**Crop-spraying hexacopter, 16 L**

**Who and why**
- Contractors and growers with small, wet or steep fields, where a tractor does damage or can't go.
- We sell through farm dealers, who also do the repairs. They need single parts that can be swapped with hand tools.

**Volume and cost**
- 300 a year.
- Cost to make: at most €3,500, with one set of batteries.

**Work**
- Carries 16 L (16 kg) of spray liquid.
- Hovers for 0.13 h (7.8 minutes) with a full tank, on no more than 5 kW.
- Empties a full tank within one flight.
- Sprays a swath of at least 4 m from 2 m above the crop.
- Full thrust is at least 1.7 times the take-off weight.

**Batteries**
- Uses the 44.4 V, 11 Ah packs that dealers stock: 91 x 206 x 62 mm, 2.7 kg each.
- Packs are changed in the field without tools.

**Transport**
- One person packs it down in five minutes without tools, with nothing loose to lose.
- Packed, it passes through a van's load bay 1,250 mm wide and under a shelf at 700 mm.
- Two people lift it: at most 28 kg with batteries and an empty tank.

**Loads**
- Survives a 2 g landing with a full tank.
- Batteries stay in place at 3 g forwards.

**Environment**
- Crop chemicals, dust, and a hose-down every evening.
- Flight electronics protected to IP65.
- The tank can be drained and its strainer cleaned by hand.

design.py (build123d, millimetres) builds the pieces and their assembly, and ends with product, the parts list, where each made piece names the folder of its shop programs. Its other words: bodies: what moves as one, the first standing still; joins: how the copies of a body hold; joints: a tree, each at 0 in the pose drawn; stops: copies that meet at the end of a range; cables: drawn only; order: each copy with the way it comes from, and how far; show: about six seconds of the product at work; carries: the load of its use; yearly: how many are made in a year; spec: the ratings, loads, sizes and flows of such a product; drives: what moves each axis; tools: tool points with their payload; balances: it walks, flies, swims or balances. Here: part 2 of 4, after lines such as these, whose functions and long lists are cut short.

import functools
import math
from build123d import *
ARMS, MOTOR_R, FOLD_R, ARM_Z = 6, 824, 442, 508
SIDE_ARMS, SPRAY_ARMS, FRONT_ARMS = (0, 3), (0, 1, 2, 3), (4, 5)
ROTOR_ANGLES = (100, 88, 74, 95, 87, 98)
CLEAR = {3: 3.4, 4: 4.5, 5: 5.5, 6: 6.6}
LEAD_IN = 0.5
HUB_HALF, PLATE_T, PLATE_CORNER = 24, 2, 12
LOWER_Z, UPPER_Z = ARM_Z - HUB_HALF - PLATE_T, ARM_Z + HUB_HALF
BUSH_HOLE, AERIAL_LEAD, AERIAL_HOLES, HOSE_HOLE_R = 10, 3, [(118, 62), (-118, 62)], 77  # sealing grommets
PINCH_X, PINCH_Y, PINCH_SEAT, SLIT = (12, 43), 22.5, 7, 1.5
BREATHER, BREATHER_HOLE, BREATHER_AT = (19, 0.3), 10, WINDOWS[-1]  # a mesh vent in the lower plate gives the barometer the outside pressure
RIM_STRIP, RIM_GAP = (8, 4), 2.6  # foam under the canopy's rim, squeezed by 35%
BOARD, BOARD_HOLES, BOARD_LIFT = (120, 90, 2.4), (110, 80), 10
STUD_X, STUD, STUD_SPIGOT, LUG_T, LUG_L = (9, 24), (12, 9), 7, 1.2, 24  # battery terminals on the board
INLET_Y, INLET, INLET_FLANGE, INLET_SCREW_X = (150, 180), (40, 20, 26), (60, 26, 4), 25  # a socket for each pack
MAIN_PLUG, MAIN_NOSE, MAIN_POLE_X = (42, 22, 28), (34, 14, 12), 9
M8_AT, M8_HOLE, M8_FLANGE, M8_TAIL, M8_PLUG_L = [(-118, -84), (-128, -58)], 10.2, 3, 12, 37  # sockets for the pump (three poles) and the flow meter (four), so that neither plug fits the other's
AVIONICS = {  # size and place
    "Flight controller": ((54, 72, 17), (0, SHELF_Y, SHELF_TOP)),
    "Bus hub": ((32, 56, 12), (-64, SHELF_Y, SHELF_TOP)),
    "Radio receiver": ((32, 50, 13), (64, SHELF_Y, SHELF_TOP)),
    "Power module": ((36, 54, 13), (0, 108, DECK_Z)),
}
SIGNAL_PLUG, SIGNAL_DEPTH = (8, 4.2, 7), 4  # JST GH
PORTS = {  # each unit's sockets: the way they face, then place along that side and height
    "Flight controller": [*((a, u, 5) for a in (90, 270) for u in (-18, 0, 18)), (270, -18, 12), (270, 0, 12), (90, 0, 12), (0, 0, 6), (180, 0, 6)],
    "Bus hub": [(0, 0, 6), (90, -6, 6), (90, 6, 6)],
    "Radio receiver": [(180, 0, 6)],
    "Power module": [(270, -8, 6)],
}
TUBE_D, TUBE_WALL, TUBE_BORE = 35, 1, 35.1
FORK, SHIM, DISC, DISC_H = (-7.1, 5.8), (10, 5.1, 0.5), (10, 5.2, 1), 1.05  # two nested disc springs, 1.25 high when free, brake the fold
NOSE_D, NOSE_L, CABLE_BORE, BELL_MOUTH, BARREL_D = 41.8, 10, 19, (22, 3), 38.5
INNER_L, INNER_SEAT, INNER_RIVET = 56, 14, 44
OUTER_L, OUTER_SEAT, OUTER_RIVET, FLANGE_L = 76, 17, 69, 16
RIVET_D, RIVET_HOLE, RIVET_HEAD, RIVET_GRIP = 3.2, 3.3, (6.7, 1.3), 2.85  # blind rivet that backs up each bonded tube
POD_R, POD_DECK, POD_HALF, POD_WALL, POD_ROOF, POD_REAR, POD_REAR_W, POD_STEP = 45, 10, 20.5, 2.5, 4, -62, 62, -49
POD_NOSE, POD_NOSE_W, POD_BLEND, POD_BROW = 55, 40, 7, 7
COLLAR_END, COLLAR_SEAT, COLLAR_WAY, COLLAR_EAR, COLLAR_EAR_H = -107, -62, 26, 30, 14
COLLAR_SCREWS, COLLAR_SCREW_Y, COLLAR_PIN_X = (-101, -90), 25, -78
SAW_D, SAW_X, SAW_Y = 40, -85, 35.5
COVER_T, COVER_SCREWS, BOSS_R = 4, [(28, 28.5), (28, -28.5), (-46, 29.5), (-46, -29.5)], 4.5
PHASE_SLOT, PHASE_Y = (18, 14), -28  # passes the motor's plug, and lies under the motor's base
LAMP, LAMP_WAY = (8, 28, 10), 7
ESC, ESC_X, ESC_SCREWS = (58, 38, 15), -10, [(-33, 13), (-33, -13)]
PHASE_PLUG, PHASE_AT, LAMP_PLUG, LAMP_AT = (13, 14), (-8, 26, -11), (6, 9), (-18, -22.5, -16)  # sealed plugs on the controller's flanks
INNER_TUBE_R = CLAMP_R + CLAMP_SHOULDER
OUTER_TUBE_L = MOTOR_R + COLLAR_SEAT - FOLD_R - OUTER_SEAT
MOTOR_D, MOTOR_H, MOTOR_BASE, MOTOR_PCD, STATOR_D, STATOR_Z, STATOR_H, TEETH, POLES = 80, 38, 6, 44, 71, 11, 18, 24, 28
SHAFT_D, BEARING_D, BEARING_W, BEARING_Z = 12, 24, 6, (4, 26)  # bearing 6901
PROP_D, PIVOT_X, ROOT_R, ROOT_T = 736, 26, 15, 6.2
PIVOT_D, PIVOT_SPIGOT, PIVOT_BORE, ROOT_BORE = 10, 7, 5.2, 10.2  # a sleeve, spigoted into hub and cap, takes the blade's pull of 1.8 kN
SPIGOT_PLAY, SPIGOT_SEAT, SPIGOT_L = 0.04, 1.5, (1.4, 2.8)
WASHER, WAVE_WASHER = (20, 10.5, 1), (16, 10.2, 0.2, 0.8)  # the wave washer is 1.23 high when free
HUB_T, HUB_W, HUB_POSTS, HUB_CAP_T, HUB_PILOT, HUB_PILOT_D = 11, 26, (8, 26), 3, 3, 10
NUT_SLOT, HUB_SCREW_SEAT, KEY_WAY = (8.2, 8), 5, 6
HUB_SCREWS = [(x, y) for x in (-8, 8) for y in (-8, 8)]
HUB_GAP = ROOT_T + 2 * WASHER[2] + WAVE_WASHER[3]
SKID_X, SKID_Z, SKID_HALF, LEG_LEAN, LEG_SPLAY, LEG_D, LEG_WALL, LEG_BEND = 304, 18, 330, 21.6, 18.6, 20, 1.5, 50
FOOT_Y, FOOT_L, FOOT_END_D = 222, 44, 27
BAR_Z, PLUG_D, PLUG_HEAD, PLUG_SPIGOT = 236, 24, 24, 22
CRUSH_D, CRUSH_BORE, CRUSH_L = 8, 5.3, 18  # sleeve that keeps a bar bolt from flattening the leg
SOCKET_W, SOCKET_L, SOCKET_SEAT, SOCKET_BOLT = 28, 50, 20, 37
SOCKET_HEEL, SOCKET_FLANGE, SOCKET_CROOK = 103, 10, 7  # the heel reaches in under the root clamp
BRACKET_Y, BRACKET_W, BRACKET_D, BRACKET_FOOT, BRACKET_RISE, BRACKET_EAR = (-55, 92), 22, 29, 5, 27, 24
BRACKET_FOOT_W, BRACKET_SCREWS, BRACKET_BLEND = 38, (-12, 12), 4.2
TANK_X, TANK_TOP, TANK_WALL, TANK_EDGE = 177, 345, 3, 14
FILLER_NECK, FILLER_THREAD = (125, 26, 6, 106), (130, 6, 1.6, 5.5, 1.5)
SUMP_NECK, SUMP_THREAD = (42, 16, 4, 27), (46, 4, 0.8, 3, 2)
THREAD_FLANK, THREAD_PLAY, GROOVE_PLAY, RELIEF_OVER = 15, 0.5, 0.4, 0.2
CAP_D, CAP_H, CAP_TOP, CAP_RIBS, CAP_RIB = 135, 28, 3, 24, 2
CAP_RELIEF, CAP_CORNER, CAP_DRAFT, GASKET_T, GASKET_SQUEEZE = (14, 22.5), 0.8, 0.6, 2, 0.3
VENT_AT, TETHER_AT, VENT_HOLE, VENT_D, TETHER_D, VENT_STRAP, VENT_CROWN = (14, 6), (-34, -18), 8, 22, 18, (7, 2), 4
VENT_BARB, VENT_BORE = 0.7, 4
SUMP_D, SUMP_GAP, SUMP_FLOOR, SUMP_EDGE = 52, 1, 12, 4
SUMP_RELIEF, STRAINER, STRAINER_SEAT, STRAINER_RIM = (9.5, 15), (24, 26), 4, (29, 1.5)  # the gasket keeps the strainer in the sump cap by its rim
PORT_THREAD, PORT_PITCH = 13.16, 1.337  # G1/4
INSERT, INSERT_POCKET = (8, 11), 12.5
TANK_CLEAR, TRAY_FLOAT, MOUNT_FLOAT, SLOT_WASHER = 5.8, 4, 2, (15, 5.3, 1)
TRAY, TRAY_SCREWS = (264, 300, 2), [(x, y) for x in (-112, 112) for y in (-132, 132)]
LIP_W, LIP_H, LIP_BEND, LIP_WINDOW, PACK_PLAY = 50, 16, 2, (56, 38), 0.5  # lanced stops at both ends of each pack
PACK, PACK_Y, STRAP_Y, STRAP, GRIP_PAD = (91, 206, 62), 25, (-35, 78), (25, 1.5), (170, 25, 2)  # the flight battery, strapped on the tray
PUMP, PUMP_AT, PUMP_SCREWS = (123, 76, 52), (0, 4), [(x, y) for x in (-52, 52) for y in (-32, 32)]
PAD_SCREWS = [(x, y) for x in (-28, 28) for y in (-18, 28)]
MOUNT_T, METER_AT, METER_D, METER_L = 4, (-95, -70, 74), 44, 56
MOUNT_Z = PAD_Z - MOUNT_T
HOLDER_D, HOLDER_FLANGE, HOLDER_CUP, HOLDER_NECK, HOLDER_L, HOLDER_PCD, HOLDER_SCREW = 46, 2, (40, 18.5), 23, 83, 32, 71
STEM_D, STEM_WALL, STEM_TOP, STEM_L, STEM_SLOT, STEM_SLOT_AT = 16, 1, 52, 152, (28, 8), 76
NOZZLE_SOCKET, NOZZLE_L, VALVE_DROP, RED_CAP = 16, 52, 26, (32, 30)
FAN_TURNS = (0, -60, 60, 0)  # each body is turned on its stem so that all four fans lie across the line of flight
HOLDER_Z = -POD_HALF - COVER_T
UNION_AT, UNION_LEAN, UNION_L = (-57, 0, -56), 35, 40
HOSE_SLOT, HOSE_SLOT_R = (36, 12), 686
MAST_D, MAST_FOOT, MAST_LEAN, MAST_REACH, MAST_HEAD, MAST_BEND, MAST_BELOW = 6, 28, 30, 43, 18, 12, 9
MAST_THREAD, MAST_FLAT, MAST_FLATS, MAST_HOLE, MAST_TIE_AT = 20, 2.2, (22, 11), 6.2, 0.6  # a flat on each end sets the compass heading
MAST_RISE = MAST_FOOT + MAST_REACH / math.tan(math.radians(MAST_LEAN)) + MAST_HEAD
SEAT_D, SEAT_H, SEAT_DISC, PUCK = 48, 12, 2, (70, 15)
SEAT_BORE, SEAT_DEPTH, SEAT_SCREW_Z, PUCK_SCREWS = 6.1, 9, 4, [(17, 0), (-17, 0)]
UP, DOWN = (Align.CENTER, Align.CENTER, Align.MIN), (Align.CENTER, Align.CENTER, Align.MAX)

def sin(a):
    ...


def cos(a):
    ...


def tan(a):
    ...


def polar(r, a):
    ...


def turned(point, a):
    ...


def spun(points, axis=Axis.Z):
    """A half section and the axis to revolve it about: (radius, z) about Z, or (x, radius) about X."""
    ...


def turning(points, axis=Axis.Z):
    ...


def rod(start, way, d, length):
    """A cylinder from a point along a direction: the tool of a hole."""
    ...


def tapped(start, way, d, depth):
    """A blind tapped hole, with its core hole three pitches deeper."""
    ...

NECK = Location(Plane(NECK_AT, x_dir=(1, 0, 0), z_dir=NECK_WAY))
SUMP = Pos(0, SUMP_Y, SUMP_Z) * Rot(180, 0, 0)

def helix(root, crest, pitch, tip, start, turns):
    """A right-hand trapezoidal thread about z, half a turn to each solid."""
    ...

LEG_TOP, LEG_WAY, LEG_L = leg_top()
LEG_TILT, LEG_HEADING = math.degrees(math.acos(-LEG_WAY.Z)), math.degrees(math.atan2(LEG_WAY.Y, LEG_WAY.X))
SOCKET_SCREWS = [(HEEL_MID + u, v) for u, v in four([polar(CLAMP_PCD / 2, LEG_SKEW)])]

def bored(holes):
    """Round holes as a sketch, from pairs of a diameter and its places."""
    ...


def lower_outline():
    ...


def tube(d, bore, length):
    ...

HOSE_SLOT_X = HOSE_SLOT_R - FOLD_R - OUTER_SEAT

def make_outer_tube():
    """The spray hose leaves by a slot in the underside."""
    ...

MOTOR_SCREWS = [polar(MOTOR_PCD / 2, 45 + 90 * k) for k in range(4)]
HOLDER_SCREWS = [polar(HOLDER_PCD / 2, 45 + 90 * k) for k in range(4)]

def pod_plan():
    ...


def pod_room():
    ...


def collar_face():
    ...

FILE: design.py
def make_motor_housing():
    plan, room, face = pod_plan(), pod_room(), collar_face()
    with BuildPart() as pod:
        with BuildSketch(Plane.XY.offset(-POD_HALF)):
            add(plan)
        extrude(amount=POD_HALF + POD_DECK)
        split(bisect_by=Plane((POD_NOSE - POD_BROW, 0, POD_DECK), z_dir=(1, 0, 1)), keep=Keep.BOTTOM)
        with BuildSketch(Plane.XY.offset(POD_DECK)):
            add(plan)
            split(bisect_by=Plane.YZ.offset(POD_STEP), keep=Keep.BOTTOM)
        extrude(amount=POD_HALF - POD_DECK)
        with BuildSketch(Plane.YZ.offset(COLLAR_END)):
            add(face)
        extrude(amount=POD_REAR - COLLAR_END)
        with BuildSketch(Plane.XY.offset(-POD_HALF)):
            add(room)
        extrude(amount=POD_HALF + POD_DECK - POD_ROOF, mode=Mode.SUBTRACT)
        with BuildSketch(Plane.XY.offset(-POD_HALF)):
            with Locations((POD_NOSE, 0)):
                RectangleRounded(2 * LAMP[0] + 0.4, LAMP[1] + 0.4, 3.2)
                Rectangle(2 * (POD_NOSE - POD_R + 8), LAMP_WAY)
        extrude(amount=LAMP[2], mode=Mode.SUBTRACT)
        with BuildSketch(Plane.XY.offset(POD_DECK)):
            add(bored([(CLEAR[4], MOTOR_SCREWS), (SHAFT_D + 8, [(0, 0)])]))
            with Locations((0, PHASE_Y)):
                SlotOverall(*PHASE_SLOT)
        extrude(amount=-POD_ROOF, mode=Mode.SUBTRACT)
        revolve(*spun([(COLLAR_END, 0), (COLLAR_END, TUBE_BORE / 2 + LEAD_IN), (COLLAR_END + LEAD_IN, TUBE_BORE / 2), (COLLAR_SEAT, TUBE_BORE / 2), (COLLAR_SEAT, COLLAR_WAY / 2),
                       (COLLAR_SEAT + 10, COLLAR_WAY / 2), (COLLAR_SEAT + 10, 0)], Axis.X), mode=Mode.SUBTRACT)
        with BuildSketch():
            with Locations((SAW_X - SAW_D / 2, SAW_Y)):
                SlotCenterToCenter(SAW_D, SAW_D)
        extrude(amount=SLIT / 2, both=True, mode=Mode.SUBTRACT)
        add([rod((x, COLLAR_SCREW_Y, 0), (0, 0, s), d, 12) for x in COLLAR_SCREWS for s, d in ((1, CLEAR[4]), (-1, 4))], mode=Mode.SUBTRACT)
        add([rod((x, COLLAR_SCREW_Y, COLLAR_EAR_H / 2), (0, 0, 1), 8, 12) for x in COLLAR_SCREWS], mode=Mode.SUBTRACT)
        add([rod((COLLAR_PIN_X, 0, 0), (0, 0, -1), 3, 30), *(tapped((x, y, -POD_HALF), (0, 0, 1), 3, 8) for x, y in COVER_SCREWS)], mode=Mode.SUBTRACT)
    return pod.part


def make_housing_cover():
    plan = pod_plan()
    with BuildPart() as cover:
        with BuildSketch():
            add(plan)
            add(bored([(CLEAR[3], COVER_SCREWS + ESC_SCREWS), (3, HOLDER_SCREWS)]), mode=Mode.SUBTRACT)
        extrude(amount=COVER_T)
    return cover.part


def hub_plan():
    with BuildSketch() as plan:
        SlotCenterToCenter(2 * PIVOT_X, HUB_W)
    return plan.sketch


PIVOTS = [(PIVOT_X, 0), (-PIVOT_X, 0)]


def nut_slots():
    """Each keeps a blade bolt's lock nut from turning."""
    with BuildSketch() as slots:
        with PolarLocations(PIVOT_X + HUB_W / 2 - 2, 2):
            SlotCenterToCenter(HUB_W, NUT_SLOT[0])
    return slots.sketch


def make_blade_hub():
    """Two posts stand between the blade roots."""
    plan, slots = hub_plan(), nut_slots()
    with BuildPart() as hub:
        extrude(plan, HUB_T)
        with BuildSketch(Plane.XY.offset(HUB_T)):
            RectangleRounded(*HUB_POSTS, 2)
        extrude(amount=HUB_GAP)
        extrude(bored([(CLEAR[3], HUB_SCREWS), (CLEAR[5], PIVOTS), (HUB_PILOT_D, [(0, 0)])]), HUB_T + HUB_GAP, mode=Mode.SUBTRACT)
        extrude(slots, NUT_SLOT[1], mode=Mode.SUBTRACT)
        add([rod((x, y, HUB_SCREW_SEAT), (0, 0, 1), KEY_WAY, HUB_T) for x, y in HUB_SCREWS], mode=Mode.SUBTRACT)
        add([rod((x, y, HUB_T - SPIGOT_SEAT), (0, 0, 1), PIVOT_SPIGOT, SPIGOT_SEAT) for x, y in PIVOTS], mode=Mode.SUBTRACT)
    return hub.part


def make_hub_cap():
    """The hub's screws pass through it, so that a propeller comes off whole."""
    plan = hub_plan()
    with BuildPart() as cap:
        extrude(plan, HUB_CAP_T)
        extrude(bored([(KEY_WAY, HUB_SCREWS), (PIVOT_SPIGOT, PIVOTS)]), HUB_CAP_T, mode=Mode.SUBTRACT)
    return cap.part


SPIGOT_R = (PIVOT_SPIGOT - SPIGOT_PLAY) / 2
PIVOT_OUTSIDE = [(SPIGOT_R - 0.2, -SPIGOT_L[0]), (SPIGOT_R, 0.2 - SPIGOT_L[0]), (SPIGOT_R, 0), (PIVOT_D / 2, 0), (PIVOT_D / 2, HUB_GAP), (SPIGOT_R, HUB_GAP),
                 (SPIGOT_R, HUB_GAP + SPIGOT_L[1] - 0.3), (SPIGOT_R - 0.3, HUB_GAP + SPIGOT_L[1])]


def make_pivot_sleeve():
    """The bolt is tightened metal to metal on its shoulders, and the blade swings on its plain middle"""
    with BuildPart() as sleeve:
        revolve(*spun([(PIVOT_BORE / 2, -SPIGOT_L[0]), *PIVOT_OUTSIDE, (PIVOT_BORE / 2, HUB_GAP + SPIGOT_L[1])]))
    return sleeve.part


# ---------------------------------------------------------------- landing gear

BAR_RISE = (BAR_Z - SKID_Z) / cos(LEG_LEAN)
BAR_X, BAR_HALF = SKID_X - BAR_RISE * sin(LEG_LEAN), SKID_HALF - BAR_RISE * tan(LEG_SPLAY)
BAR_L = 2 * (BAR_HALF - PLUG_HEAD)
LEG_END = LEG_L - SOCKET_SEAT
SKID_PLANE = Plane((SKID_X, 0, SKID_Z), x_dir=(0, 1, 0), z_dir=(cos(LEG_LEAN), 0, sin(LEG_LEAN)))


def skid_holes():
    """Cross holes for the socket bolts, the bar bolts and their sleeves: centre, direction, diameter and depth."""
    across = SKID_PLANE.to_local_coords(SKID_PLANE.origin + Vector(*polar(1, LEG_HEADING + 90), 0))
    holes = []
    for s in (1, -1):
        at = lambda up: Vector(s * (SKID_HALF - up * sin(LEG_SPLAY)), up * cos(LEG_SPLAY), 0)
        holes.append((at(LEG_L - SOCKET_BOLT), Vector(s * across.X, across.Y, across.Z), CLEAR[4], LEG_D))
        holes += [(at(BAR_RISE / cos(LEG_SPLAY)), Vector(-s * cos(LEG_SPLAY), -sin(LEG_SPLAY), 0), d, depth) for d, depth in ((CLEAR[5], LEG_D), (CRUSH_D + 0.2, LEG_D / 4))]
    return holes


def make_skid_frame():
    """One bent tube: leg, skid, leg. The skid lies along x and the legs rise along y."""
    top = (SKID_HALF - LEG_END * sin(LEG_SPLAY), LEG_END * cos(LEG_SPLAY))
    with BuildPart() as frame:
        with BuildLine() as path:
            FilletPolyline(top, (SKID_HALF, 0), (-SKID_HALF, 0), (-top[0], top[1]), radius=LEG_BEND)
        with BuildSketch(Plane((*top, 0), z_dir=(sin(LEG_SPLAY), -cos(LEG_SPLAY), 0))):
            Circle(LEG_D / 2)
            Circle(LEG_D / 2 - LEG_WALL, mode=Mode.SUBTRACT)
        sweep(path=path.wire())
        add([rod(at - way * (LEG_D / 2 + 1), way, d, depth + 2) for at, way, d, depth in skid_holes()], mode=Mode.SUBTRACT)
    return frame.part


def make_skid_foot():
    bore, end, crown = LEG_D / 2 - 0.2, FOOT_END_D / 2, SKID_Z
    with BuildPart() as foot:
        with BuildSketch(Plane.XZ) as half:
            Polygon((bore, -FOOT_L / 2), (end, -FOOT_L / 2), (crown, -FOOT_L / 4), (crown, FOOT_L / 4), (end, FOOT_L / 2), (bore, FOOT_L / 2), align=None)
            fillet(half.vertices().group_by(Axis.X)[-1], 20)
        revolve(axis=Axis.Z)
    return foot.part


LEG_FRAME = Rot(0, -LEG_TILT, 0)


def make_leg_socket():
    """Its top lies under the lower plate, with the heel toward -x and the leg leaning out toward +x."""
    half, bore = SOCKET_W / 2, LEG_D / 2 + 0.05
    crook = (SOCKET_FLANGE * tan(LEG_TILT) - half / cos(LEG_TILT), -SOCKET_FLANGE)
    with BuildPart() as socket:
        with BuildSketch(Plane.XZ) as side:
            Polygon((-SOCKET_HEEL, 0), (-SOCKET_HEEL, -SOCKET_FLANGE), crook, *(turned((s * half, -SOCKET_L), LEG_TILT) for s in (-1, 1)), (half / cos(LEG_TILT), 0), align=None)
            fillet(side.vertices().sort_by_distance((*crook, 0))[0], SOCKET_CROOK)
        extrude(amount=half, both=True)
        add(LEG_FRAME * turning([(0, -SOCKET_SEAT), (0, -SOCKET_L), (bore + LEAD_IN, -SOCKET_L), (bore, LEAD_IN - SOCKET_L), (bore, -SOCKET_SEAT)]), mode=Mode.SUBTRACT)
        add(LEG_FRAME * rod((0, -SOCKET_W, -SOCKET_BOLT), (0, 1, 0), CLEAR[4], 2 * SOCKET_W), mode=Mode.SUBTRACT)
        extrude(bored([(CLEAR[4], SOCKET_SCREWS)]), -SOCKET_FLANGE, mode=Mode.SUBTRACT)
    return socket.part


def make_tank_bar():
    return tube(LEG_D, LEG_D - 2 * LEG_WALL, BAR_L)


PLUG_TIP = 4
PLUG_OUTSIDE = [(PLUG_D / 2, -PLUG_TIP), (PLUG_D / 2, 1 - PLUG_HEAD), (PLUG_D / 2 - 1, -PLUG_HEAD), (LEG_D / 2 - LEG_WALL - 0.05, -PLUG_HEAD),
                (LEG_D / 2 - LEG_WALL - 0.05, 1 - PLUG_HEAD - PLUG_SPIGOT), (LEG_D / 2 - LEG_WALL - 1.05, -PLUG_HEAD - PLUG_SPIGOT)]
CRUSH_SEAT = math.sqrt((LEG_D / 2 - LEG_WALL) ** 2 - (CRUSH_D / 2) ** 2)
PLUG_LEG, PLUG_BOLT = Vector(cos(LEG_SPLAY), 0, -sin(LEG_SPLAY)), Vector(-sin(LEG_SPLAY), 0, -cos(LEG_SPLAY))


def make_bar_plug():
    """Bonded into a tank bar; its saddle sits on the leg, whose centre line passes through the origin."""
    with BuildPart() as plug:
        revolve(*spun([(0, -PLUG_TIP), *PLUG_OUTSIDE, (0, -PLUG_HEAD - PLUG_SPIGOT)]))
        add([rod(PLUG_LEG * -30, PLUG_LEG, LEG_D, 60), tapped((0, 0, 0), PLUG_BOLT, 5, 22)], mode=Mode.SUBTRACT)
    return plug.part


BRACKET_REACH = BAR_X - TANK_X


def make_tank_bracket():
    """Slit ring on a tank bar (along z), with a wide foot that two screws draw flat on the tank's side."""
    foot = -BRACKET_REACH
    with BuildPart() as bracket:
        with BuildSketch() as side:
            Circle(BRACKET_D / 2)
            Polygon((0, -4), (0, 4), (foot + BRACKET_FOOT, 4), (foot + BRACKET_FOOT, BRACKET_RISE + 9), (foot, BRACKET_RISE + 9), (foot, -4), align=None)
            with Locations((0, -BRACKET_EAR / 2)):
                Rectangle(14, BRACKET_EAR)
            fillet([v for v in side.vertices() if abs(math.hypot(v.X, v.Y) - BRACKET_D / 2) < 0.01 and (v.X < -1 or v.Y < -1) or math.hypot(v.X - foot - BRACKET_FOOT, v.Y - 4) < 0.01], BRACKET_BLEND)
            Circle(LEG_D / 2 + 0.05, mode=Mode.SUBTRACT)
            with Locations((0, -BRACKET_EAR)):
                Rectangle(SLIT, 2 * BRACKET_EAR, mode=Mode.SUBTRACT)
        extrude(amount=BRACKET_W / 2, both=True)
        with Locations((foot, -4, 0)):
            Box(BRACKET_FOOT, BRACKET_RISE + 13, BRACKET_FOOT_W, align=(Align.MIN, Align.MIN, Align.CENTER))
        add([rod((0, 4.5 - BRACKET_EAR, 0), (s, 0, 0), d, 10) for s, d in ((1, CLEAR[4]), (-1, 4))], mode=Mode.SUBTRACT)
        add([rod((foot, BRACKET_RISE, z), (1, 0, 0), TANK_CLEAR, BRACKET_FOOT) for z in BRACKET_SCREWS], mode=Mode.SUBTRACT)
    return bracket.part


# ---------------------------------------------------------------- filler, outlet, tray and pump mount

CAP_Z = FILLER_NECK[1] + GASKET_T - GASKET_SQUEEZE + CAP_TOP - CAP_H
SUMP_ROOM = SUMP_NECK[1] + GASKET_T - GASKET_SQUEEZE - SUMP_GAP
SUMP_H = SUMP_ROOM + SUMP_FLOOR


def cap_groove(size, thread, mouth):
    """The groove for a neck's thread, in a cap whose mouth stands so high on the neck: bore, diameter, pitch, width, start. The lower flanks bear."""
    crest, pitch, tip, start, _ = thread
    rise = GROOVE_PLAY / 2 + THREAD_PLAY * tan(THREAD_FLANK) - 0.03
    return size[0] + 2 * THREAD_PLAY, crest + 2 * THREAD_PLAY, pitch, tip + GROOVE_PLAY, start - mouth + rise - pitch


CAP_GROOVE, SUMP_GROOVE = cap_groove(FILLER_NECK, FILLER_THREAD, CAP_Z), cap_groove(SUMP_NECK, SUMP_THREAD, SUMP_GAP)


def cap_thread(groove, relief):
    """The relief, a 45 degree chamfer to below the root at each end of the thread, and the half turns of groove that run between them."""
    bore, d, pitch, _, start = groove
    root, (low, high) = (d + RELIEF_OVER) / 2, relief
    depth = root - bore / 2 + LEAD_IN
    mouth = turning([(0, 0), (root, 0), (root - depth, depth), (0, depth)])
    run_out = turning([(0, low - depth), (root - depth, low - depth), (root, low), (root, high), (0, high)])
    turns = math.ceil(2 * (low + pitch / 3 - start) / pitch) / 2
    return [mouth, run_out, *helix(*groove, turns)]


def cap_room():
    depth, seat = CAP_H - CAP_TOP, CAP_GROOVE[0] / 2
    with BuildPart() as room:
        Cone(seat + depth * tan(CAP_DRAFT), seat, depth, align=UP)
        fillet(room.edges().filter_by(GeomType.CIRCLE).sort_by(Axis.Z)[-1], CAP_CORNER)
    return room.part


def cap_outside():
    with BuildPart() as body:
        Cone(CAP_D / 2 + CAP_H * tan(1), CAP_D / 2, CAP_H, align=UP)
        fillet(body.edges().filter_by(GeomType.CIRCLE).sort_by(Axis.Z)[-1], 3)
        with PolarLocations(CAP_D / 2 - 0.4, CAP_RIBS, 180 / CAP_RIBS):
            Cone(CAP_RIB, CAP_RIB - 0.4, CAP_H - 4, align=UP)
    return body.part


def make_filler_cap():
    """Comes off in two turns. Its thread is chased after moulding"""
    outside, room = cap_outside(), cap_room()
    with BuildPart() as cap:
        add(outside)
        for waste in (room, *cap_thread(CAP_GROOVE, CAP_RELIEF)):
            add(waste, mode=Mode.SUBTRACT)
        add([rod((x, y, 0), (0, 0, 1), VENT_HOLE, CAP_H) for x, y in (VENT_AT, TETHER_AT)], mode=Mode.SUBTRACT)
    return cap.part


def make_cap_gasket():
    return tube(CAP_GROOVE[0] + 0.3, FILLER_NECK[3] - 2, GASKET_T)


VENT_SPAN, VENT_TURN = math.dist(VENT_AT, TETHER_AT), math.degrees(math.atan2(TETHER_AT[1] - VENT_AT[1], TETHER_AT[0] - VENT_AT[0]))


def make_vent_plug():
    """Breather and its tether: two barbed studs that are pushed through the cap. A duckbill valve in its bore lets air in and nothing out."""
    r = VENT_HOLE / 2
    stud = [(0, -CAP_TOP - 3), (r - 0.5, -CAP_TOP - 3), (r + VENT_BARB, -CAP_TOP - 0.6), (r + VENT_BARB, -CAP_TOP), (r + 0.2, -CAP_TOP), (r + 0.2, 0), (0, 0)]
    with BuildPart() as vent:
        with BuildSketch():
            Circle(VENT_D / 2)
            with Locations((VENT_SPAN, 0)):
                Circle(TETHER_D / 2)
            Rectangle(VENT_SPAN, VENT_STRAP[0], align=(Align.MIN, Align.CENTER))
        extrude(amount=VENT_STRAP[1])
        with Locations((0, 0, VENT_STRAP[1])):
            Cone(VENT_D / 2 - 4, VENT_D / 2 - 6, VENT_CROWN, align=UP)
        with Locations((0, 0), (VENT_SPAN, 0)):
            add(Solid.revolve(Face(Wire.make_polygon([(r, 0, z) for r, z in stud])), 360, Axis.Z))
        Cylinder(VENT_BORE / 2, 20, mode=Mode.SUBTRACT)
    return vent.part


SUMP_OUTSIDE = [(SUMP_D / 2 - LEAD_IN, 0), (SUMP_D / 2, LEAD_IN), (SUMP_D / 2, SUMP_H - SUMP_EDGE), (SUMP_D / 2 - SUMP_EDGE, SUMP_H)]
STRAINER_BORE, RIM_BORE = STRAINER[0] + 0.3, STRAINER_RIM[0] + 0.4
SUMP_INSIDE = [(SUMP_GROOVE[0] / 2, 0), (SUMP_GROOVE[0] / 2, SUMP_ROOM), (RIM_BORE / 2, SUMP_ROOM), (RIM_BORE / 2, SUMP_ROOM + STRAINER_RIM[1]),
               (STRAINER_BORE / 2 + LEAD_IN, SUMP_ROOM + STRAINER_RIM[1]), (STRAINER_BORE / 2, SUMP_ROOM + STRAINER_RIM[1] + LEAD_IN),
               (STRAINER_BORE / 2, SUMP_ROOM + STRAINER_SEAT), (PORT_THREAD / 2, SUMP_ROOM + STRAINER_SEAT), (PORT_THREAD / 2, SUMP_H)]


def make_sump_cap():
    """Screws off by hand to drain the tank, and brings the strainer out with it; a G1/4 elbow goes into its floor."""
    with BuildPart() as cap:
        revolve(*spun(SUMP_OUTSIDE + SUMP_INSIDE[::-1]))
        for waste in cap_thread(SUMP_GROOVE, SUMP_RELIEF):
            add(waste, mode=Mode.SUBTRACT)
    return cap.part


def make_sump_gasket():
    return tube(SUMP_GROOVE[0] + 0.3, SUMP_NECK[3] - 1, GASKET_T)


PACK_X, STRAP_X = (PACK[0] + 1) / 2, PACK[0] + STRAP[1] / 2 + 0.5
TRAY_WINDOW, TRAY_WINDOWS = (70, 22), [*((x, 22, 90) for x in (-66, -22, 22, 66)), *((x, -115, 0) for x in (-44, 44))]
# Each lip's root, with y away from its pack, and the length of sheet that its bend takes
LIP_ROOT = PACK[1] / 2 + PACK_PLAY - LIP_BEND
LIPS = [Pos(x, PACK_Y + s * LIP_ROOT) * Rot(0, 0, 90 - 90 * s) for x in (-PACK_X, PACK_X) for s in (1, -1)]
LIP_K = 0.38
LIP_ALLOWANCE = math.pi / 2 * (LIP_BEND + LIP_K * TRAY[2])
LIP_FLAT = LIP_ALLOWANCE + LIP_H - LIP_BEND - TRAY[2]


def shrink_slots(places, travel):
    """Each slot points at the middle of its pattern, so the plate stays located however far the tank has shrunk or warmed"""
    mid_x, mid_y = (sum(values) / len(places) for values in zip(*places))
    with BuildSketch() as slots:
        with Locations(*[Location((x, y), math.degrees(math.atan2(y - mid_y, x - mid_x))) for x, y in places]):
            SlotCenterToCenter(travel, TANK_CLEAR)
    return slots.sketch


def tray_floor():
    with BuildSketch() as floor:
        RectangleRounded(*TRAY[:2], 16)
        with Locations(*[Location((x, y), a) for x, y, a in TRAY_WINDOWS]):
            SlotOverall(*TRAY_WINDOW, mode=Mode.SUBTRACT)
        with Locations(*[(s * STRAP_X, y) for s in (1, -1) for y in STRAP_Y]):
            SlotCenterToCenter(STRAP[0] + 1, 7, rotation=90, mode=Mode.SUBTRACT)
        with Locations(*LIPS):
            Rectangle(*LIP_WINDOW, align=(Align.CENTER, Align.MIN), mode=Mode.SUBTRACT)
        add(shrink_slots(TRAY_SCREWS, TRAY_FLOAT), mode=Mode.SUBTRACT)
    return floor.sketch


def tray_lip():
    outer = LIP_BEND + TRAY[2]
    with BuildPart() as lip:
        with BuildSketch(Plane.YZ):
            with Locations((0, outer)):
                Circle(outer)
                Circle(LIP_BEND, mode=Mode.SUBTRACT)
            Rectangle(outer, outer, align=Align.MIN, mode=Mode.INTERSECT)
            with Locations((LIP_BEND, outer)):
                Rectangle(TRAY[2], LIP_H - outer, align=Align.MIN)
        extrude(amount=LIP_W / 2, both=True)
    return lip.part


def make_battery_tray():
    floor, lip = tray_floor(), tray_lip()
    with BuildPart() as tray:
        extrude(floor, TRAY[2])
        add([place * lip for place in LIPS])
    return tray.part


def make_grip_pad():
    """Rubber under each strap, on which the packs lie"""
    with BuildPart() as pad:
        with BuildSketch():
            RectangleRounded(*GRIP_PAD[:2], 4)
        extrude(amount=GRIP_PAD[2])
    return pad.part


PUMP_HOLES = [(PUMP_AT[0] + x, PUMP_AT[1] + y) for x, y in PUMP_SCREWS]
METER_HOLES = [(METER_AT[0], METER_AT[1] + y) for y in (-14, 14)]
MOUNT_OUTLINE = [(62, -34), (62, 45), (-66, 45), (-112, -10), (-112, -122), (-82, -122), (-82, -44), (-72, -34)]


def make_pump_mount():
    with BuildPart() as mount:
        with BuildSketch() as outline:
            Polygon(*MOUNT_OUTLINE, align=None)
            fillet(outline.vertices(), 8)
            add([shrink_slots(PAD_SCREWS, MOUNT_FLOAT), bored([(4, PUMP_HOLES), (CLEAR[4], METER_HOLES)])], mode=Mode.SUBTRACT)
        extrude(amount=MOUNT_T)
    return mount.part


# ---------------------------------------------------------------- nozzle stem and antenna

HOLDER_OUTSIDE = [(HOLDER_NECK / 2 - 1, -HOLDER_L), (HOLDER_NECK / 2, 1 - HOLDER_L), (HOLDER_NECK / 2, -HOLDER_CUP[1] - 1), (HOLDER_NECK / 2 + 1, -HOLDER_CUP[1]),
                  (HOLDER_CUP[0] / 2 - 1, -HOLDER_CUP[1]), (HOLDER_CUP[0] / 2, 3 - HOLDER_CUP[1]), (HOLDER_CUP[0] / 2, -HOLDER_FLANGE), (HOLDER_D / 2, -HOLDER_FLANGE), (HOLDER_D / 2, 0)]
HOLDER_SEAT = STEM_TOP + HOLDER_Z


def make_stem_holder():
    bore = STEM_D / 2 + 0.1
    with BuildPart() as holder:
        revolve(*spun([*HOLDER_OUTSIDE, (6, 0), (6, -HOLDER_SEAT), (bore, -HOLDER_SEAT), (bore, -HOLDER_L)]))
        add([rod((x, y, 0), (0, 0, -1), CLEAR[3], HOLDER_CUP[1]) for x, y in HOLDER_SCREWS], mode=Mode.SUBTRACT)
        add(rod((0, 0, -HOLDER_SCREW), (0, 1, 0), 3, HOLDER_NECK), mode=Mode.SUBTRACT)
    return holder.part


STEM_HOLES = [(HOLDER_SEAT - HOLDER_SCREW, 90), *((NOZZLE_SOCKET / 2 - STEM_L, 90 + a) for a in sorted(set(FAN_TURNS)))]


def make_nozzle_stem():
    """The hose enters by the slot and runs down inside to the nozzle, whose screw finds one of three index holes."""
    with BuildPart() as stem:
        Cylinder(STEM_D / 2, STEM_L, align=DOWN)
        Cylinder(STEM_D / 2 - STEM_WALL, STEM_L, align=DOWN, mode=Mode.SUBTRACT)
        with BuildSketch(Plane.YZ):
            with Locations((0, -STEM_SLOT_AT)):
                SlotOverall(*STEM_SLOT, rotation=90)
        extrude(amount=-STEM_D, mode=Mode.SUBTRACT)
        add([rod((0, 0, z), (*polar(1, a), 0), 3.2, STEM_D) for z, a in STEM_HOLES], mode=Mode.SUBTRACT)
    return stem.part


def make_antenna_mast():
    with BuildPart() as mast:
        with BuildLine(Plane.XZ) as path:
            FilletPolyline((0, 0), (0, MAST_FOOT), (MAST_REACH, MAST_RISE - MAST_HEAD), (MAST_REACH, MAST_RISE), radius=MAST_BEND)
        with BuildSketch():
            Circle(MAST_D / 2)
        sweep(path=path.wire())
        for at, length, end in (((0, MAST_FLAT, 0), MAST_FLATS[0], Align.MIN), ((MAST_REACH, MAST_FLAT, MAST_RISE), MAST_FLATS[1], Align.MAX)):
            with Locations(at):
                Box(2 * MAST_D, MAST_D, length, align=(Align.CENTER, Align.MIN, end), mode=Mode.SUBTRACT)
    return mast.part


SEAT_OUTSIDE = [(MAST_D, 0), (MAST_D + 1, SEAT_H - 5), (12, SEAT_H - SEAT_DISC), (SEAT_D / 2, SEAT_H - SEAT_DISC), (SEAT_D / 2, SEAT_H)]


def make_antenna_seat():
    """Stops on the mast's end, and a set screw bears on the flat there."""
    with BuildPart() as seat:
        revolve(*spun([(0, SEAT_H), (0, SEAT_DEPTH), (SEAT_BORE / 2, SEAT_DEPTH), (SEAT_BORE / 2, 0), *SEAT_OUTSIDE]))
        add([rod((0, 0, SEAT_SCREW_Z), (0, 1, 0), 3, SEAT_D), *(rod((x, y, SEAT_H), (0, 0, -1), 3.2, SEAT_DISC) for x, y in PUCK_SCREWS)], mode=Mode.SUBTRACT)
    return seat.part


# ---------------------------------------------------------------- bought parts

CAP_HEAD, BUTTON_HEAD, KEY = {3: 5.5, 4: 7, 5: 8.5}, {3: (5.7, 1.65), 4: (7.6, 2.2), 5: (9.5, 2.75)}, {3: 2, 4: 2.5, 5: 3}
NUT = {4: (7, 3.2, 5), 5: (8, 4.7, 6.2), 6: (10, 5.2, 7)}


@functools.cache
def screw(name):
    """ISO 4762 cap screws and ISO 7380 button screws."""
    d, length = map(int, name.split(" M")[1].split("x"))
    if name.startswith("ISO4762"):
        height, head = d, [(CAP_HEAD[d] / 2, 0), (CAP_HEAD[d] / 2, 0.9 * d), (CAP_HEAD[d] / 2 - 0.1 * d, d)]
    else:
        across, height = BUTTON_HEAD[d]
        head = [(across / 2, 0), (across / 2, 0.15 * height), (0.42 * across, 0.6 * height), (0.24 * across, height)]
    with BuildPart() as part:
        revolve(*spun([(0, -length), (0.38 * d, -length), (d / 2, 0.12 * d - length), (d / 2, 0), *head, (0, height)]))
        with BuildSketch(Plane.XY.offset(height)):
            RegularPolygon(KEY[d] / 2, 6, major_radius=False)
        extrude(amount=-0.55 * height, mode=Mode.SUBTRACT)
    return part.part


def hexagon(flats, length, bore):
    with BuildPart() as part:
        with BuildSketch():
            RegularPolygon(flats / 2, 6, major_radius=False)
            Circle(bore / 2, mode=Mode.SUBTRACT)
        extrude(amount=length)
    return part.part


def lock_nut(d):
    flats, body, height = NUT[d]
    with BuildPart() as part:
        add([hexagon(flats, body, d), tube(flats - 0.5, d, height)])
    return part.part


def make_insert():
    """Pressed in hot and flush; the plastic flows into its knurl, which stands 0.2 higher and is left off"""
    (d, length), r = INSERT, 2.5
    return turning([(r, -length), (d / 2 - LEAD_IN, -length), (d / 2, LEAD_IN - length), (d / 2, 0), (r, 0)])


def make_set_screw():
    with BuildPart() as part:
        revolve(*spun([(0, -4), (1.15, -4), (1.5, -3.65), (1.5, 0), (0, 0)]))
        with BuildSketch():
            RegularPolygon(0.75, 6, major_radius=False)
        extrude(amount=-1.5, mode=Mode.SUBTRACT)
    return part.part


def make_wave_washer():
    outer, inner, t, high = WAVE_WASHER
    rims = [Edge.make_spline([(*polar(d / 2, a), (high - t) / 2 * (1 + cos(3 * a))) for a in range(0, 360, 10)], periodic=True) for d in (inner, outer)]
    with BuildPart() as washer:
        extrude(Face.make_surface_from_curves(*rims), t, dir=(0, 0, 1))
    return washer.part


def make_disc_spring():
    """As fitted, pressed nearly flat."""
    (outer, inner, _), t = DISC, DISC[2] / 2
    cone = DISC_H - DISC[2]
    return turning([(outer / 2, 0), (outer / 2, t), (inner / 2, t + cone), (inner / 2, cone)])


def make_duckbill():
    r = VENT_BORE / 2 + 0.1
    return turning([(1.2, 1), (3.2, 1), (3.2, 0), (r, 0), (r, -4), (0.6, -9), (0, -9), (0, -8), (1.2, -4)])


def make_hinge_rivet():
    """Dome-head blind rivet, as set."""
    r, (head, crown), back = RIVET_D / 2, RIVET_HEAD, -RIVET_GRIP
    return turning([(1, crown), (0.32 * head, 0.8 * crown), (head / 2, 0.45), (head / 2, 0), (r, 0), (r, back), (r + 0.5, back - 0.3), (r + 0.7, back - 1.3), (r + 0.1, back - RIVET_D), (1, back - RIVET_D)])


def make_rivet_mandrel():
    tail = -RIVET_GRIP - RIVET_D
    return turning([(0, 0.4), (1, 0.4), (1, tail), (1.5, tail), (1.3, tail - 0.9), (0.7, tail - 1.3), (0, tail - 1.3)])


def make_grommet(bore):
    """Tight on its lead or hose; pushed straight in, until its tapered barb springs out under the plate."""
    r = BUSH_HOLE / 2
    return turning([(bore / 2, -2), (r - 0.5, -2), (r + 0.7, 0), (r, 0), (r, PLATE_T), (r + 2, PLATE_T), (r + 2, PLATE_T + 1.5), (bore / 2, PLATE_T + 1.5)])


def make_hub_vent():
    """Stuck over its hole from inside by its adhesive rim; it passes air, and keeps out dust and spray"""
    d, thickness = BREATHER
    with BuildPart() as vent:
        Cylinder(d / 2, thickness, align=UP)
    return vent.part


def make_rim_strip():
    """Stuck round the lower plate's edge; the canopy and the arm seals press on it"""
    plan, (width, height) = lower_outline(), RIM_STRIP
    with BuildPart() as strip:
        with BuildSketch():
            offset(plan, -0.2)
            offset(plan, -0.2 - width, mode=Mode.SUBTRACT)
        extrude(amount=height)
    return strip.part


def make_slot_liner():
    """Edge trim, laid round the slot by which a hose leaves its arm"""
    slotted, (length, width) = make_outer_tube(), HOSE_SLOT
    with BuildPart() as liner:
        with BuildSketch():
            with Locations((HOSE_SLOT_X, 0)):
                SlotOverall(length + 4, width + 4)
                SlotOverall(length - 2, width - 2, mode=Mode.SUBTRACT)
        extrude(amount=-TUBE_D)
        with BuildSketch(Plane.YZ):
            Circle(TUBE_D / 2 + 1)
            Circle(TUBE_D / 2 - TUBE_WALL - 1, mode=Mode.SUBTRACT)
        extrude(amount=OUTER_TUBE_L, mode=Mode.INTERSECT)
        add(slotted, mode=Mode.SUBTRACT)
    return liner.part

def case(size, corner=3, edge=1):
    with BuildPart() as part:
        with BuildSketch():
            RectangleRounded(*size[:2], corner)
        extrude(amount=size[2])
        chamfer(part.edges().group_by(Axis.Z)[-1], edge)
    return part.part


def block(size, z, corner=3):
    with BuildPart() as part:
        with BuildSketch(Plane.XY.offset(z)):
            RectangleRounded(*size[:2], corner)
        extrude(amount=size[2])
    return part.part


INLET_MOUTH = -14


def make_battery_socket():
    """Its flange and gasket lie under the lower plate, and its two 8 AWG leads are potted in at the top"""
    with BuildPart() as socket:
        add([block(INLET, INLET_MOUTH), block(INLET_FLANGE, -INLET_FLANGE[2])])
        add([block(MAIN_NOSE, INLET_MOUTH), *(rod((s * INLET_SCREW_X, 0, 0), (0, 0, -1), 3, INLET_FLANGE[2]) for s in (1, -1))], mode=Mode.SUBTRACT)
    return socket.part


def make_battery_plug():
    with BuildPart() as plug:
        add([block(MAIN_NOSE, 0), block(MAIN_PLUG, -MAIN_PLUG[2], 5)])
    return plug.part


def make_board_terminal():
    d, height = STUD
    return turning([(2.5, -BOARD[2]), (STUD_SPIGOT / 2, -BOARD[2]), (STUD_SPIGOT / 2, 0), (d / 2, 0), (d / 2, height), (2.5, height)])


LUG_BARREL = (8, 12)


def make_cable_lug():
    d, length = LUG_BARREL
    with BuildPart() as lug:
        with BuildSketch():
            Circle(5.5)
            Rectangle(d, LUG_L - length + 1, align=(Align.CENTER, Align.MIN))
            Circle(2.65, mode=Mode.SUBTRACT)
        extrude(amount=LUG_T)
        add(rod((0, LUG_L, d / 2 + 0.1), (0, -1, 0), d, length))
    return lug.part


def make_m8_socket():
    """M8 x 1 circular connector (IEC 61076-2-104), with an O-ring under its flange."""
    return turning([(4, -M8_FLANGE), (6.5, -M8_FLANGE), (6.5, 0), (5, 0), (5, M8_TAIL), (0, M8_TAIL), (0, 7 - M8_FLANGE), (4, 7 - M8_FLANGE)])


def make_m8_plug():
    return turning([(0, 6.5), (4, 6.5), (4, 0), (5, 0), (5, -11), (6.2, -12), (6.2, -28), (3.5, -M8_PLUG_L), (0, -M8_PLUG_L)])


def round_plug(size):
    """A sealed, keyed plug along x; its nose lies behind the origin."""
    d, length = size
    return turning([(-length / 2, 0), (-length / 2, d / 2 - 1), (0, d / 2 - 1), (0, d / 2), (length - 1, d / 2), (length, d / 2 - 1), (length, 0)], Axis.X)


def make_signal_plug():
    width, height, length = SIGNAL_PLUG
    with BuildPart() as plug:
        with Locations((length / 2 - SIGNAL_DEPTH, 0, 0)):
            Box(length, width, height)
    return plug.part


def sockets(name):
    """The mouths of a unit's sockets, with x pointing out."""
    size = AVIONICS[name][0]
    return [Rot(0, 0, a) * Pos(size[a // 90 % 2] / 2, u, z) for a, u, z in PORTS[name]]


def make_avionics(name):
    body, plug = case(AVIONICS[name][0]), make_signal_plug()
    with BuildPart() as unit:
        add(body)
        add([place * plug for place in sockets(name)], mode=Mode.SUBTRACT)
    return unit.part


def make_motor_stator():
    """Base, bearing tube and toothed stack."""
    low, high = BEARING_Z
    top, seat = high + BEARING_W, BEARING_D / 2
    with BuildPart() as stator:
        revolve(*spun([(seat, 0), (MOTOR_D / 2 - 3, 0), (MOTOR_D / 2 - 1, MOTOR_BASE), (15, MOTOR_BASE), (15, top), (seat, top), (seat, high),
                       (seat - 1.5, high), (seat - 1.5, low + BEARING_W), (seat, low + BEARING_W)]))
        with BuildSketch(Plane.XY.offset(STATOR_Z)):
            Circle(22)
            Circle(15, mode=Mode.SUBTRACT)
            with PolarLocations(STATOR_D / 2 - 0.2, TEETH):
                Rectangle(15, 3, align=(Align.MAX, Align.CENTER))
                Rectangle(1.5, 7, align=(Align.MAX, Align.CENTER))
        extrude(amount=STATOR_H)
        add([rod((x, y, 0), (0, 0, 1), 4, MOTOR_BASE) for x, y in MOTOR_SCREWS], mode=Mode.SUBTRACT)
    return stator.part


def make_motor_winding():
    with BuildPart() as winding:
        with Locations((0, 0, STATOR_Z + STATOR_H / 2)):
            with PolarLocations(28, TEETH):
                Box(10, 5.6, STATOR_H + 5)
                Box(10, 3, STATOR_H, mode=Mode.SUBTRACT)
        with Locations((0, 0, STATOR_Z + STATOR_H + 0.5)):
            add(tube(47, 43, 1.5))
    return winding.part


def make_motor_rotor():
    """Vented bell with its magnets, shaft and retaining collar."""
    r, shaft, low, top = MOTOR_D / 2, SHAFT_D / 2, BEARING_Z[0], BEARING_Z[1] + BEARING_W
    grooves = [p for z in (13, 27) for p in ((r, z), (r - 0.6, z), (r - 0.6, z + 1.5), (r, z + 1.5))]
    with BuildPart() as rotor:
        revolve(*spun([(0, 1), (8, 1), (8, low), (shaft, low), (shaft, top), (7.5, top), (7.5, top + 1), (14, top + 1), (18, top + 2.5), (r - 2, top + 2.5), (r - 2, MOTOR_BASE + 1.5),
                       (r, MOTOR_BASE + 1.5), *grooves, (r, MOTOR_H - 3), (r - 3, MOTOR_H), (4.95, MOTOR_H), (4.95, MOTOR_H + HUB_PILOT), (0, MOTOR_H + HUB_PILOT)]))
        with Locations((0, 0, STATOR_Z + STATOR_H / 2)):
            with PolarLocations(r - 2.95, POLES):
                Box(2.1, 6.5, STATOR_H)
        with BuildSketch(Plane.XY.offset(MOTOR_H)):
            Circle(r - 6)
            Circle(19, mode=Mode.SUBTRACT)
            with PolarLocations(r / 2, 6):
                Rectangle(r, 8, mode=Mode.SUBTRACT)
        extrude(amount=-5, mode=Mode.SUBTRACT)
        add([rod((x, y, MOTOR_H), (0, 0, -1), 3, 5) for x, y in HUB_SCREWS], mode=Mode.SUBTRACT)
    return rotor.part


def make_speed_controller():
    """Stands on the housing's cover, with a socket for the motor on one flank and one for the lamp on the other."""
    plugs = [(Pos(at) * round_plug(size), Vector(at), size) for at, size in ((PHASE_AT, PHASE_PLUG), (LAMP_AT, LAMP_PLUG))]
    body = Pos(ESC_X, 0, -POD_HALF) * case(ESC)
    with BuildPart() as unit:
        add(body)
        with Locations((ESC_X + 10, 0, ESC[2] - POD_HALF)):
            with GridLocations(5, 0, 5, 1):
                Box(2, ESC[1] - 20, 2, mode=Mode.SUBTRACT)
        for plug, at, (d, length) in plugs:
            add(rod(at, (-1, 0, 0), d + 2, length))
            with Locations((at.X - length / 2, math.copysign(ESC[1] / 2, at.Y), at.Z)):
                Box(length, d / 2, d / 2)
            add(plug, mode=Mode.SUBTRACT)
        add([rod((x, y, -POD_HALF), (0, 0, 1), 3, 6) for x, y in ESC_SCREWS], mode=Mode.SUBTRACT)
    return unit.part


def make_nozzle_body():
    with BuildPart() as body:
        revolve(*spun([(STEM_D / 2 + 0.05, 0), (11, 0), (11, -NOZZLE_SOCKET - 2), (9, -NOZZLE_SOCKET - 4), (9, 2.5 - NOZZLE_L), (11, 2.5 - NOZZLE_L), (11, -NOZZLE_L), (3, -NOZZLE_L), (3, -NOZZLE_SOCKET), (STEM_D / 2 + 0.05, -NOZZLE_SOCKET)]))
        with Locations((0, 0, -VALVE_DROP)):
            add(turning([(-6, 0), (-6, 6), (-12, 9), (-20, 9), (-20, 15), (-23, 17), (-37, 17), (-40, 15), (-40, 10), (-53, 9), (-55, 7), (-55, 0)], Axis.X))
        with BuildSketch(Plane.YZ.offset(-23)):
            with Locations((0, -VALVE_DROP)):
                with PolarLocations(17, 8):
                    Rectangle(3, 3)
        extrude(amount=-14)
        add(rod((0, 0, -NOZZLE_SOCKET / 2), (0, 1, 0), 3, 12), mode=Mode.SUBTRACT)
    return body.part


def make_nozzle_cap():
    r, h = RED_CAP[0] / 2, RED_CAP[1]
    with BuildPart() as cap:
        revolve(*spun([(9, 0), (r - 3, 0), (r - 1, -3), (r - 1, -16), (r - 4, -20), (r - 5, 5 - h), (5, -h), (0.6, -h), (0.6, 3 - h), (3, 6 - h), (3, -6), (9, -6)]))
        with Locations((0, 0, -10)):
            Box(2 * r + 2, 4, 12)
            Cylinder(3, 12, mode=Mode.SUBTRACT)
        with Locations((0, 0, -6)):
            Cylinder(9, 6, align=UP, mode=Mode.SUBTRACT)
            Cylinder(11, 2.5, align=UP, mode=Mode.SUBTRACT)
        with Locations((0, 0, -h)):
            Box(12, 1, 3, mode=Mode.SUBTRACT)
    return cap.part


def push_in(ports):
    """A push-in fitting from its ports: direction, length and hose diameter."""
    size = max(d for _, _, d in ports)
    with BuildPart() as fitting:
        Sphere(size / 2 + 3.2)
        for way, length, d in ports:
            add([rod((0, 0, 0), way, size + 6, length - 3), rod((0, 0, 0), way, d + 3, length), rod(Vector(way) * (length - 1.5), way, d + 6, 1.5)])
        Sphere(2.2, mode=Mode.SUBTRACT)
        for way, length, d in ports:
            add([rod((0, 0, 0), way, 4, length), rod(Vector(way) * (length - 10), way, d, 10)], mode=Mode.SUBTRACT)
    return fitting.part


FITTING, SUCTION, FEED, BRANCH = 22, 10, 8, 6  # port length and hose diameters
HOSE_BORE = {SUCTION: 6.5, FEED: 5, BRANCH: 4}  # these walls bend to radii of 27, 20 and 15 without kinking
ELBOW_DROP = 22


def tee(run):
    """Fed by its stem."""
    return push_in([((1, 0, 0), FITTING, run), ((-1, 0, 0), FITTING, run), ((0, -1, 0), FITTING, FEED)])


def make_hose_union():
    r, end = BRANCH / 2, UNION_L / 2
    half = [(r + 1.5, 3), (r + 3.5, 6), (r + 3.5, end - 3), (r + 1.5, end - 3), (r + 1.5, end - 1.5), (r + 3, end - 1.5), (r + 3, end), (r, end), (r, end - 10), (2, end - 10)]
    return turning(half + [(x, -z) for x, z in half[::-1]])


def make_outlet_elbow():
    with BuildPart() as elbow:
        add([rod((0, 0, 10), (0, 0, -1), PORT_THREAD, 10), rod((0, 0, 0), (0, 0, -1), 15, ELBOW_DROP)])
        with Locations((0, 0, -6)):
            add(hexagon(17, 6, 6))
        with Locations((0, 0, -ELBOW_DROP)):
            Sphere(8.3)
        add(rod((0, 0, -ELBOW_DROP), (1, 0, 0), SUCTION + 6, FITTING + 4))
        add([rod((0, 0, 10), (0, 0, -1), 8, 13 + ELBOW_DROP), rod((0, 0, -ELBOW_DROP), (1, 0, 0), 7, 20), rod((14, 0, -ELBOW_DROP), (1, 0, 0), SUCTION, 20)], mode=Mode.SUBTRACT)
    return elbow.part


def make_strainer():
    (d, h), (rim, t) = STRAINER, STRAINER_RIM
    with BuildPart() as strainer:
        revolve(*spun([(d / 2 - 1.5, 0.5), (d / 2, 0.5), (d / 2, STRAINER_SEAT - t), (rim / 2, STRAINER_SEAT - t), (rim / 2, STRAINER_SEAT), (d / 2, STRAINER_SEAT), (d / 2, h),
                       (0, h), (0, h - 1.5), (d / 2 - 1.5, h - 1.5)]))
        with Locations((0, 0, h - 9)):
            with PolarLocations(d / 2, 12):
                Box(6, 2, 12, mode=Mode.SUBTRACT)
    return strainer.part


PUMP_FOOT, PUMP_AXIS, PUMP_PORT_X, PUMP_PORT_Y = 8, -30, 34, 38


def make_pump():
    """Hangs from its four feet: motor to the left, diaphragm head with both ports to the right."""
    length, width, _ = PUMP
    with BuildPart() as pump:
        with BuildSketch(Plane.XY.offset(-PUMP_FOOT)):
            RectangleRounded(length - 5, width, 6)
        extrude(amount=3)
        add([rod((x, y, 0), (0, 0, -1), 10, PUMP_FOOT - 3) for x, y in PUMP_SCREWS])
        add(rod((-length / 2, 0, PUMP_AXIS + 1), (1, 0, 0), 45, length - 40))
        with BuildSketch(Plane.YZ.offset(length / 2)):
            with Locations((0, PUMP_AXIS + 1)):
                RectangleRounded(50, 46, 8)
        extrude(amount=-42)
        add(rod((PUMP_PORT_X, -PUMP_PORT_Y, PUMP_AXIS), (0, 1, 0), 17, 2 * PUMP_PORT_Y))
        add([rod((x, y, 0), (0, 0, -1), CLEAR[4], PUMP_FOOT) for x, y in PUMP_SCREWS], mode=Mode.SUBTRACT)
        add([rod((PUMP_PORT_X, s * PUMP_PORT_Y, PUMP_AXIS), (0, -s, 0), d, depth) for s, hose in ((1, SUCTION), (-1, FEED)) for d, depth in ((hose, 12), (6, PUMP_PORT_Y))], mode=Mode.SUBTRACT)
    return pump.part


def make_flow_meter():
    rise = MOUNT_Z - METER_AT[2]
    with BuildPart() as meter:
        add([rod((0, -METER_L / 4, 0), (0, 1, 0), METER_D, METER_L / 2), rod((0, -METER_L / 2, 0), (0, 1, 0), 18, METER_L)])
        with BuildSketch(Plane.XY.offset(rise)):
            RectangleRounded(14, 38, 4)
        extrude(amount=-12)
        Box(12, 22, rise, align=UP)
        add([rod((0, -METER_L / 2, 0), (0, 1, 0), 7, METER_L), *(rod((0, s * METER_L / 2, 0), (0, -s, 0), SUCTION, 12) for s in (1, -1))], mode=Mode.SUBTRACT)
        add([rod((0, y - METER_AT[1], rise), (0, 0, -1), 4, 9) for _, y in METER_HOLES], mode=Mode.SUBTRACT)
    return meter.part


def make_antenna():
    r, h = PUCK[0] / 2, PUCK[1]
    with BuildPart() as puck:
        with BuildSketch(Plane.XZ) as half:
            Polygon((0, 0), (r - 6, 0), (r, 4), (r - 1, h - 4), (r - 14, h), (0, h), align=None)
            fillet(half.vertices().filter_by(lambda v: v.X > r - 15 and v.Y > 1), 4)
        revolve(axis=Axis.Z)
        add([rod((x, y, 0), (0, 0, 1), 3, 6) for x, y in PUCK_SCREWS], mode=Mode.SUBTRACT)
    return puck.part


def band(loop, width, thickness):
    """A strap or tie drawn tight round the loop, along z."""
    with BuildPart() as part:
        with BuildSketch():
            offset(loop, thickness)
            add(loop, mode=Mode.SUBTRACT)
        extrude(amount=width / 2, both=True)
    return part.part


def make_tie(d, hose=0, width=4.8, tail=3):
    """Round a tube and the fitting or leads that lie under it, with its head and cut tail toward x."""
    drop, lean = (d + hose) / 2, math.degrees(math.asin((d - hose) / (d + hose)))
    (x0, y0), (x1, y1), t = polar(d / 2, -lean), polar(hose / 2, -lean), width / 4
    with BuildSketch() as loop:
        Circle(d / 2)
        if hose:
            with Locations((0, -drop)):
                Circle(hose / 2)
            Polygon((x0, y0), (-x0, y0), (-x1, y1 - drop), (x1, y1 - drop), align=None)
    strap = band(loop.sketch, width, t)
    with BuildPart() as tie:
        add(strap)
        with Locations((d / 2 + t / 4, 0, 0)):
            Box(3 * t, 3 * t, width + 2 * t, align=(Align.MIN, Align.CENTER, Align.CENTER))
            Box(3 * t + tail, t, width, align=(Align.MIN, Align.CENTER, Align.CENTER))
    return tie.part


def make_strap():
    with BuildSketch() as loop:
        RectangleRounded(2 * PACK[0] + 1, PACK[2] + GRIP_PAD[2] + TRAY[2], 0.4, align=(Align.CENTER, Align.MIN))
    return band(loop.sketch, *STRAP)


# ---------------------------------------------------------------- places

def facing(at, way, x_dir=None):
    return Location(Plane(at, x_dir=x_dir, z_dir=way))


def under(x, y, z):
    return Pos(x, y, z) * Rot(180, 0, 0)


def each(frames, places):
    return [frame * place for frame in frames for place in places]


ARM = [Pos(0, 0, ARM_Z) * Rot(0, 0, 60 * k) for k in range(ARMS)]
FOLD = each(ARM, [Pos(FOLD_R, 0, 0)])
POD = each(ARM, [Pos(MOTOR_R, 0, 0)])
SPRAY = [POD[k] for k in SPRAY_ARMS]
MOTOR = each(POD, [Pos(0, 0, POD_DECK)])
ROTOR = [motor * Rot(0, 0, a) for motor, a in zip(MOTOR, ROTOR_ANGLES)]
HUB = each(ROTOR, [Pos(0, 0, MOTOR_H)])
PIVOT = each(HUB, [Rot(0, 0, a) * Pos(PIVOT_X, 0, HUB_T) for a in (0, 180)])
BLADE = each(PIVOT, [Pos(0, 0, WASHER[2] + ROOT_T / 2)])
ALONG = Rot(0, 90, 0)
BUNG = facing((INNER_TUBE_R, 0, 0), (1, 0, 0), (0, 1, 0))
RIVETS = each(FOLD, [under(x, 0, -BARREL_D / 2) for x in (-INNER_RIVET, OUTER_RIVET)])
GEAR = [Rot(0, 0, a) * Location(SKID_PLANE) for a in (0, 180)]
CORNERS = [(1, 1), (1, -1), (-1, -1), (-1, 1)]
SOCKET = [Pos(sx * LEG_TOP.X, sy * LEG_TOP.Y, LOWER_Z) * Rot(0, 0, math.degrees(math.atan2(sy * LEG_WAY.Y, sx * LEG_WAY.X))) for sx, sy in CORNERS]
LEG = each(SOCKET, [LEG_FRAME])
FRONT_LEGS = LEG[1:3]
PLUG = each(GEAR, [facing((s * BAR_HALF, BAR_RISE, 0), (s, 0, 0), (0, 1, 0)) for s in (1, -1)])
BRACKET = [facing((s * BAR_X, y, BAR_Z), (0, -s, 0), (s, 0, 0)) for s in (1, -1) for y in BRACKET_Y]
CAP = NECK * Pos(0, 0, CAP_Z)
SUMP_CAP = SUMP * Pos(0, 0, SUMP_GAP)
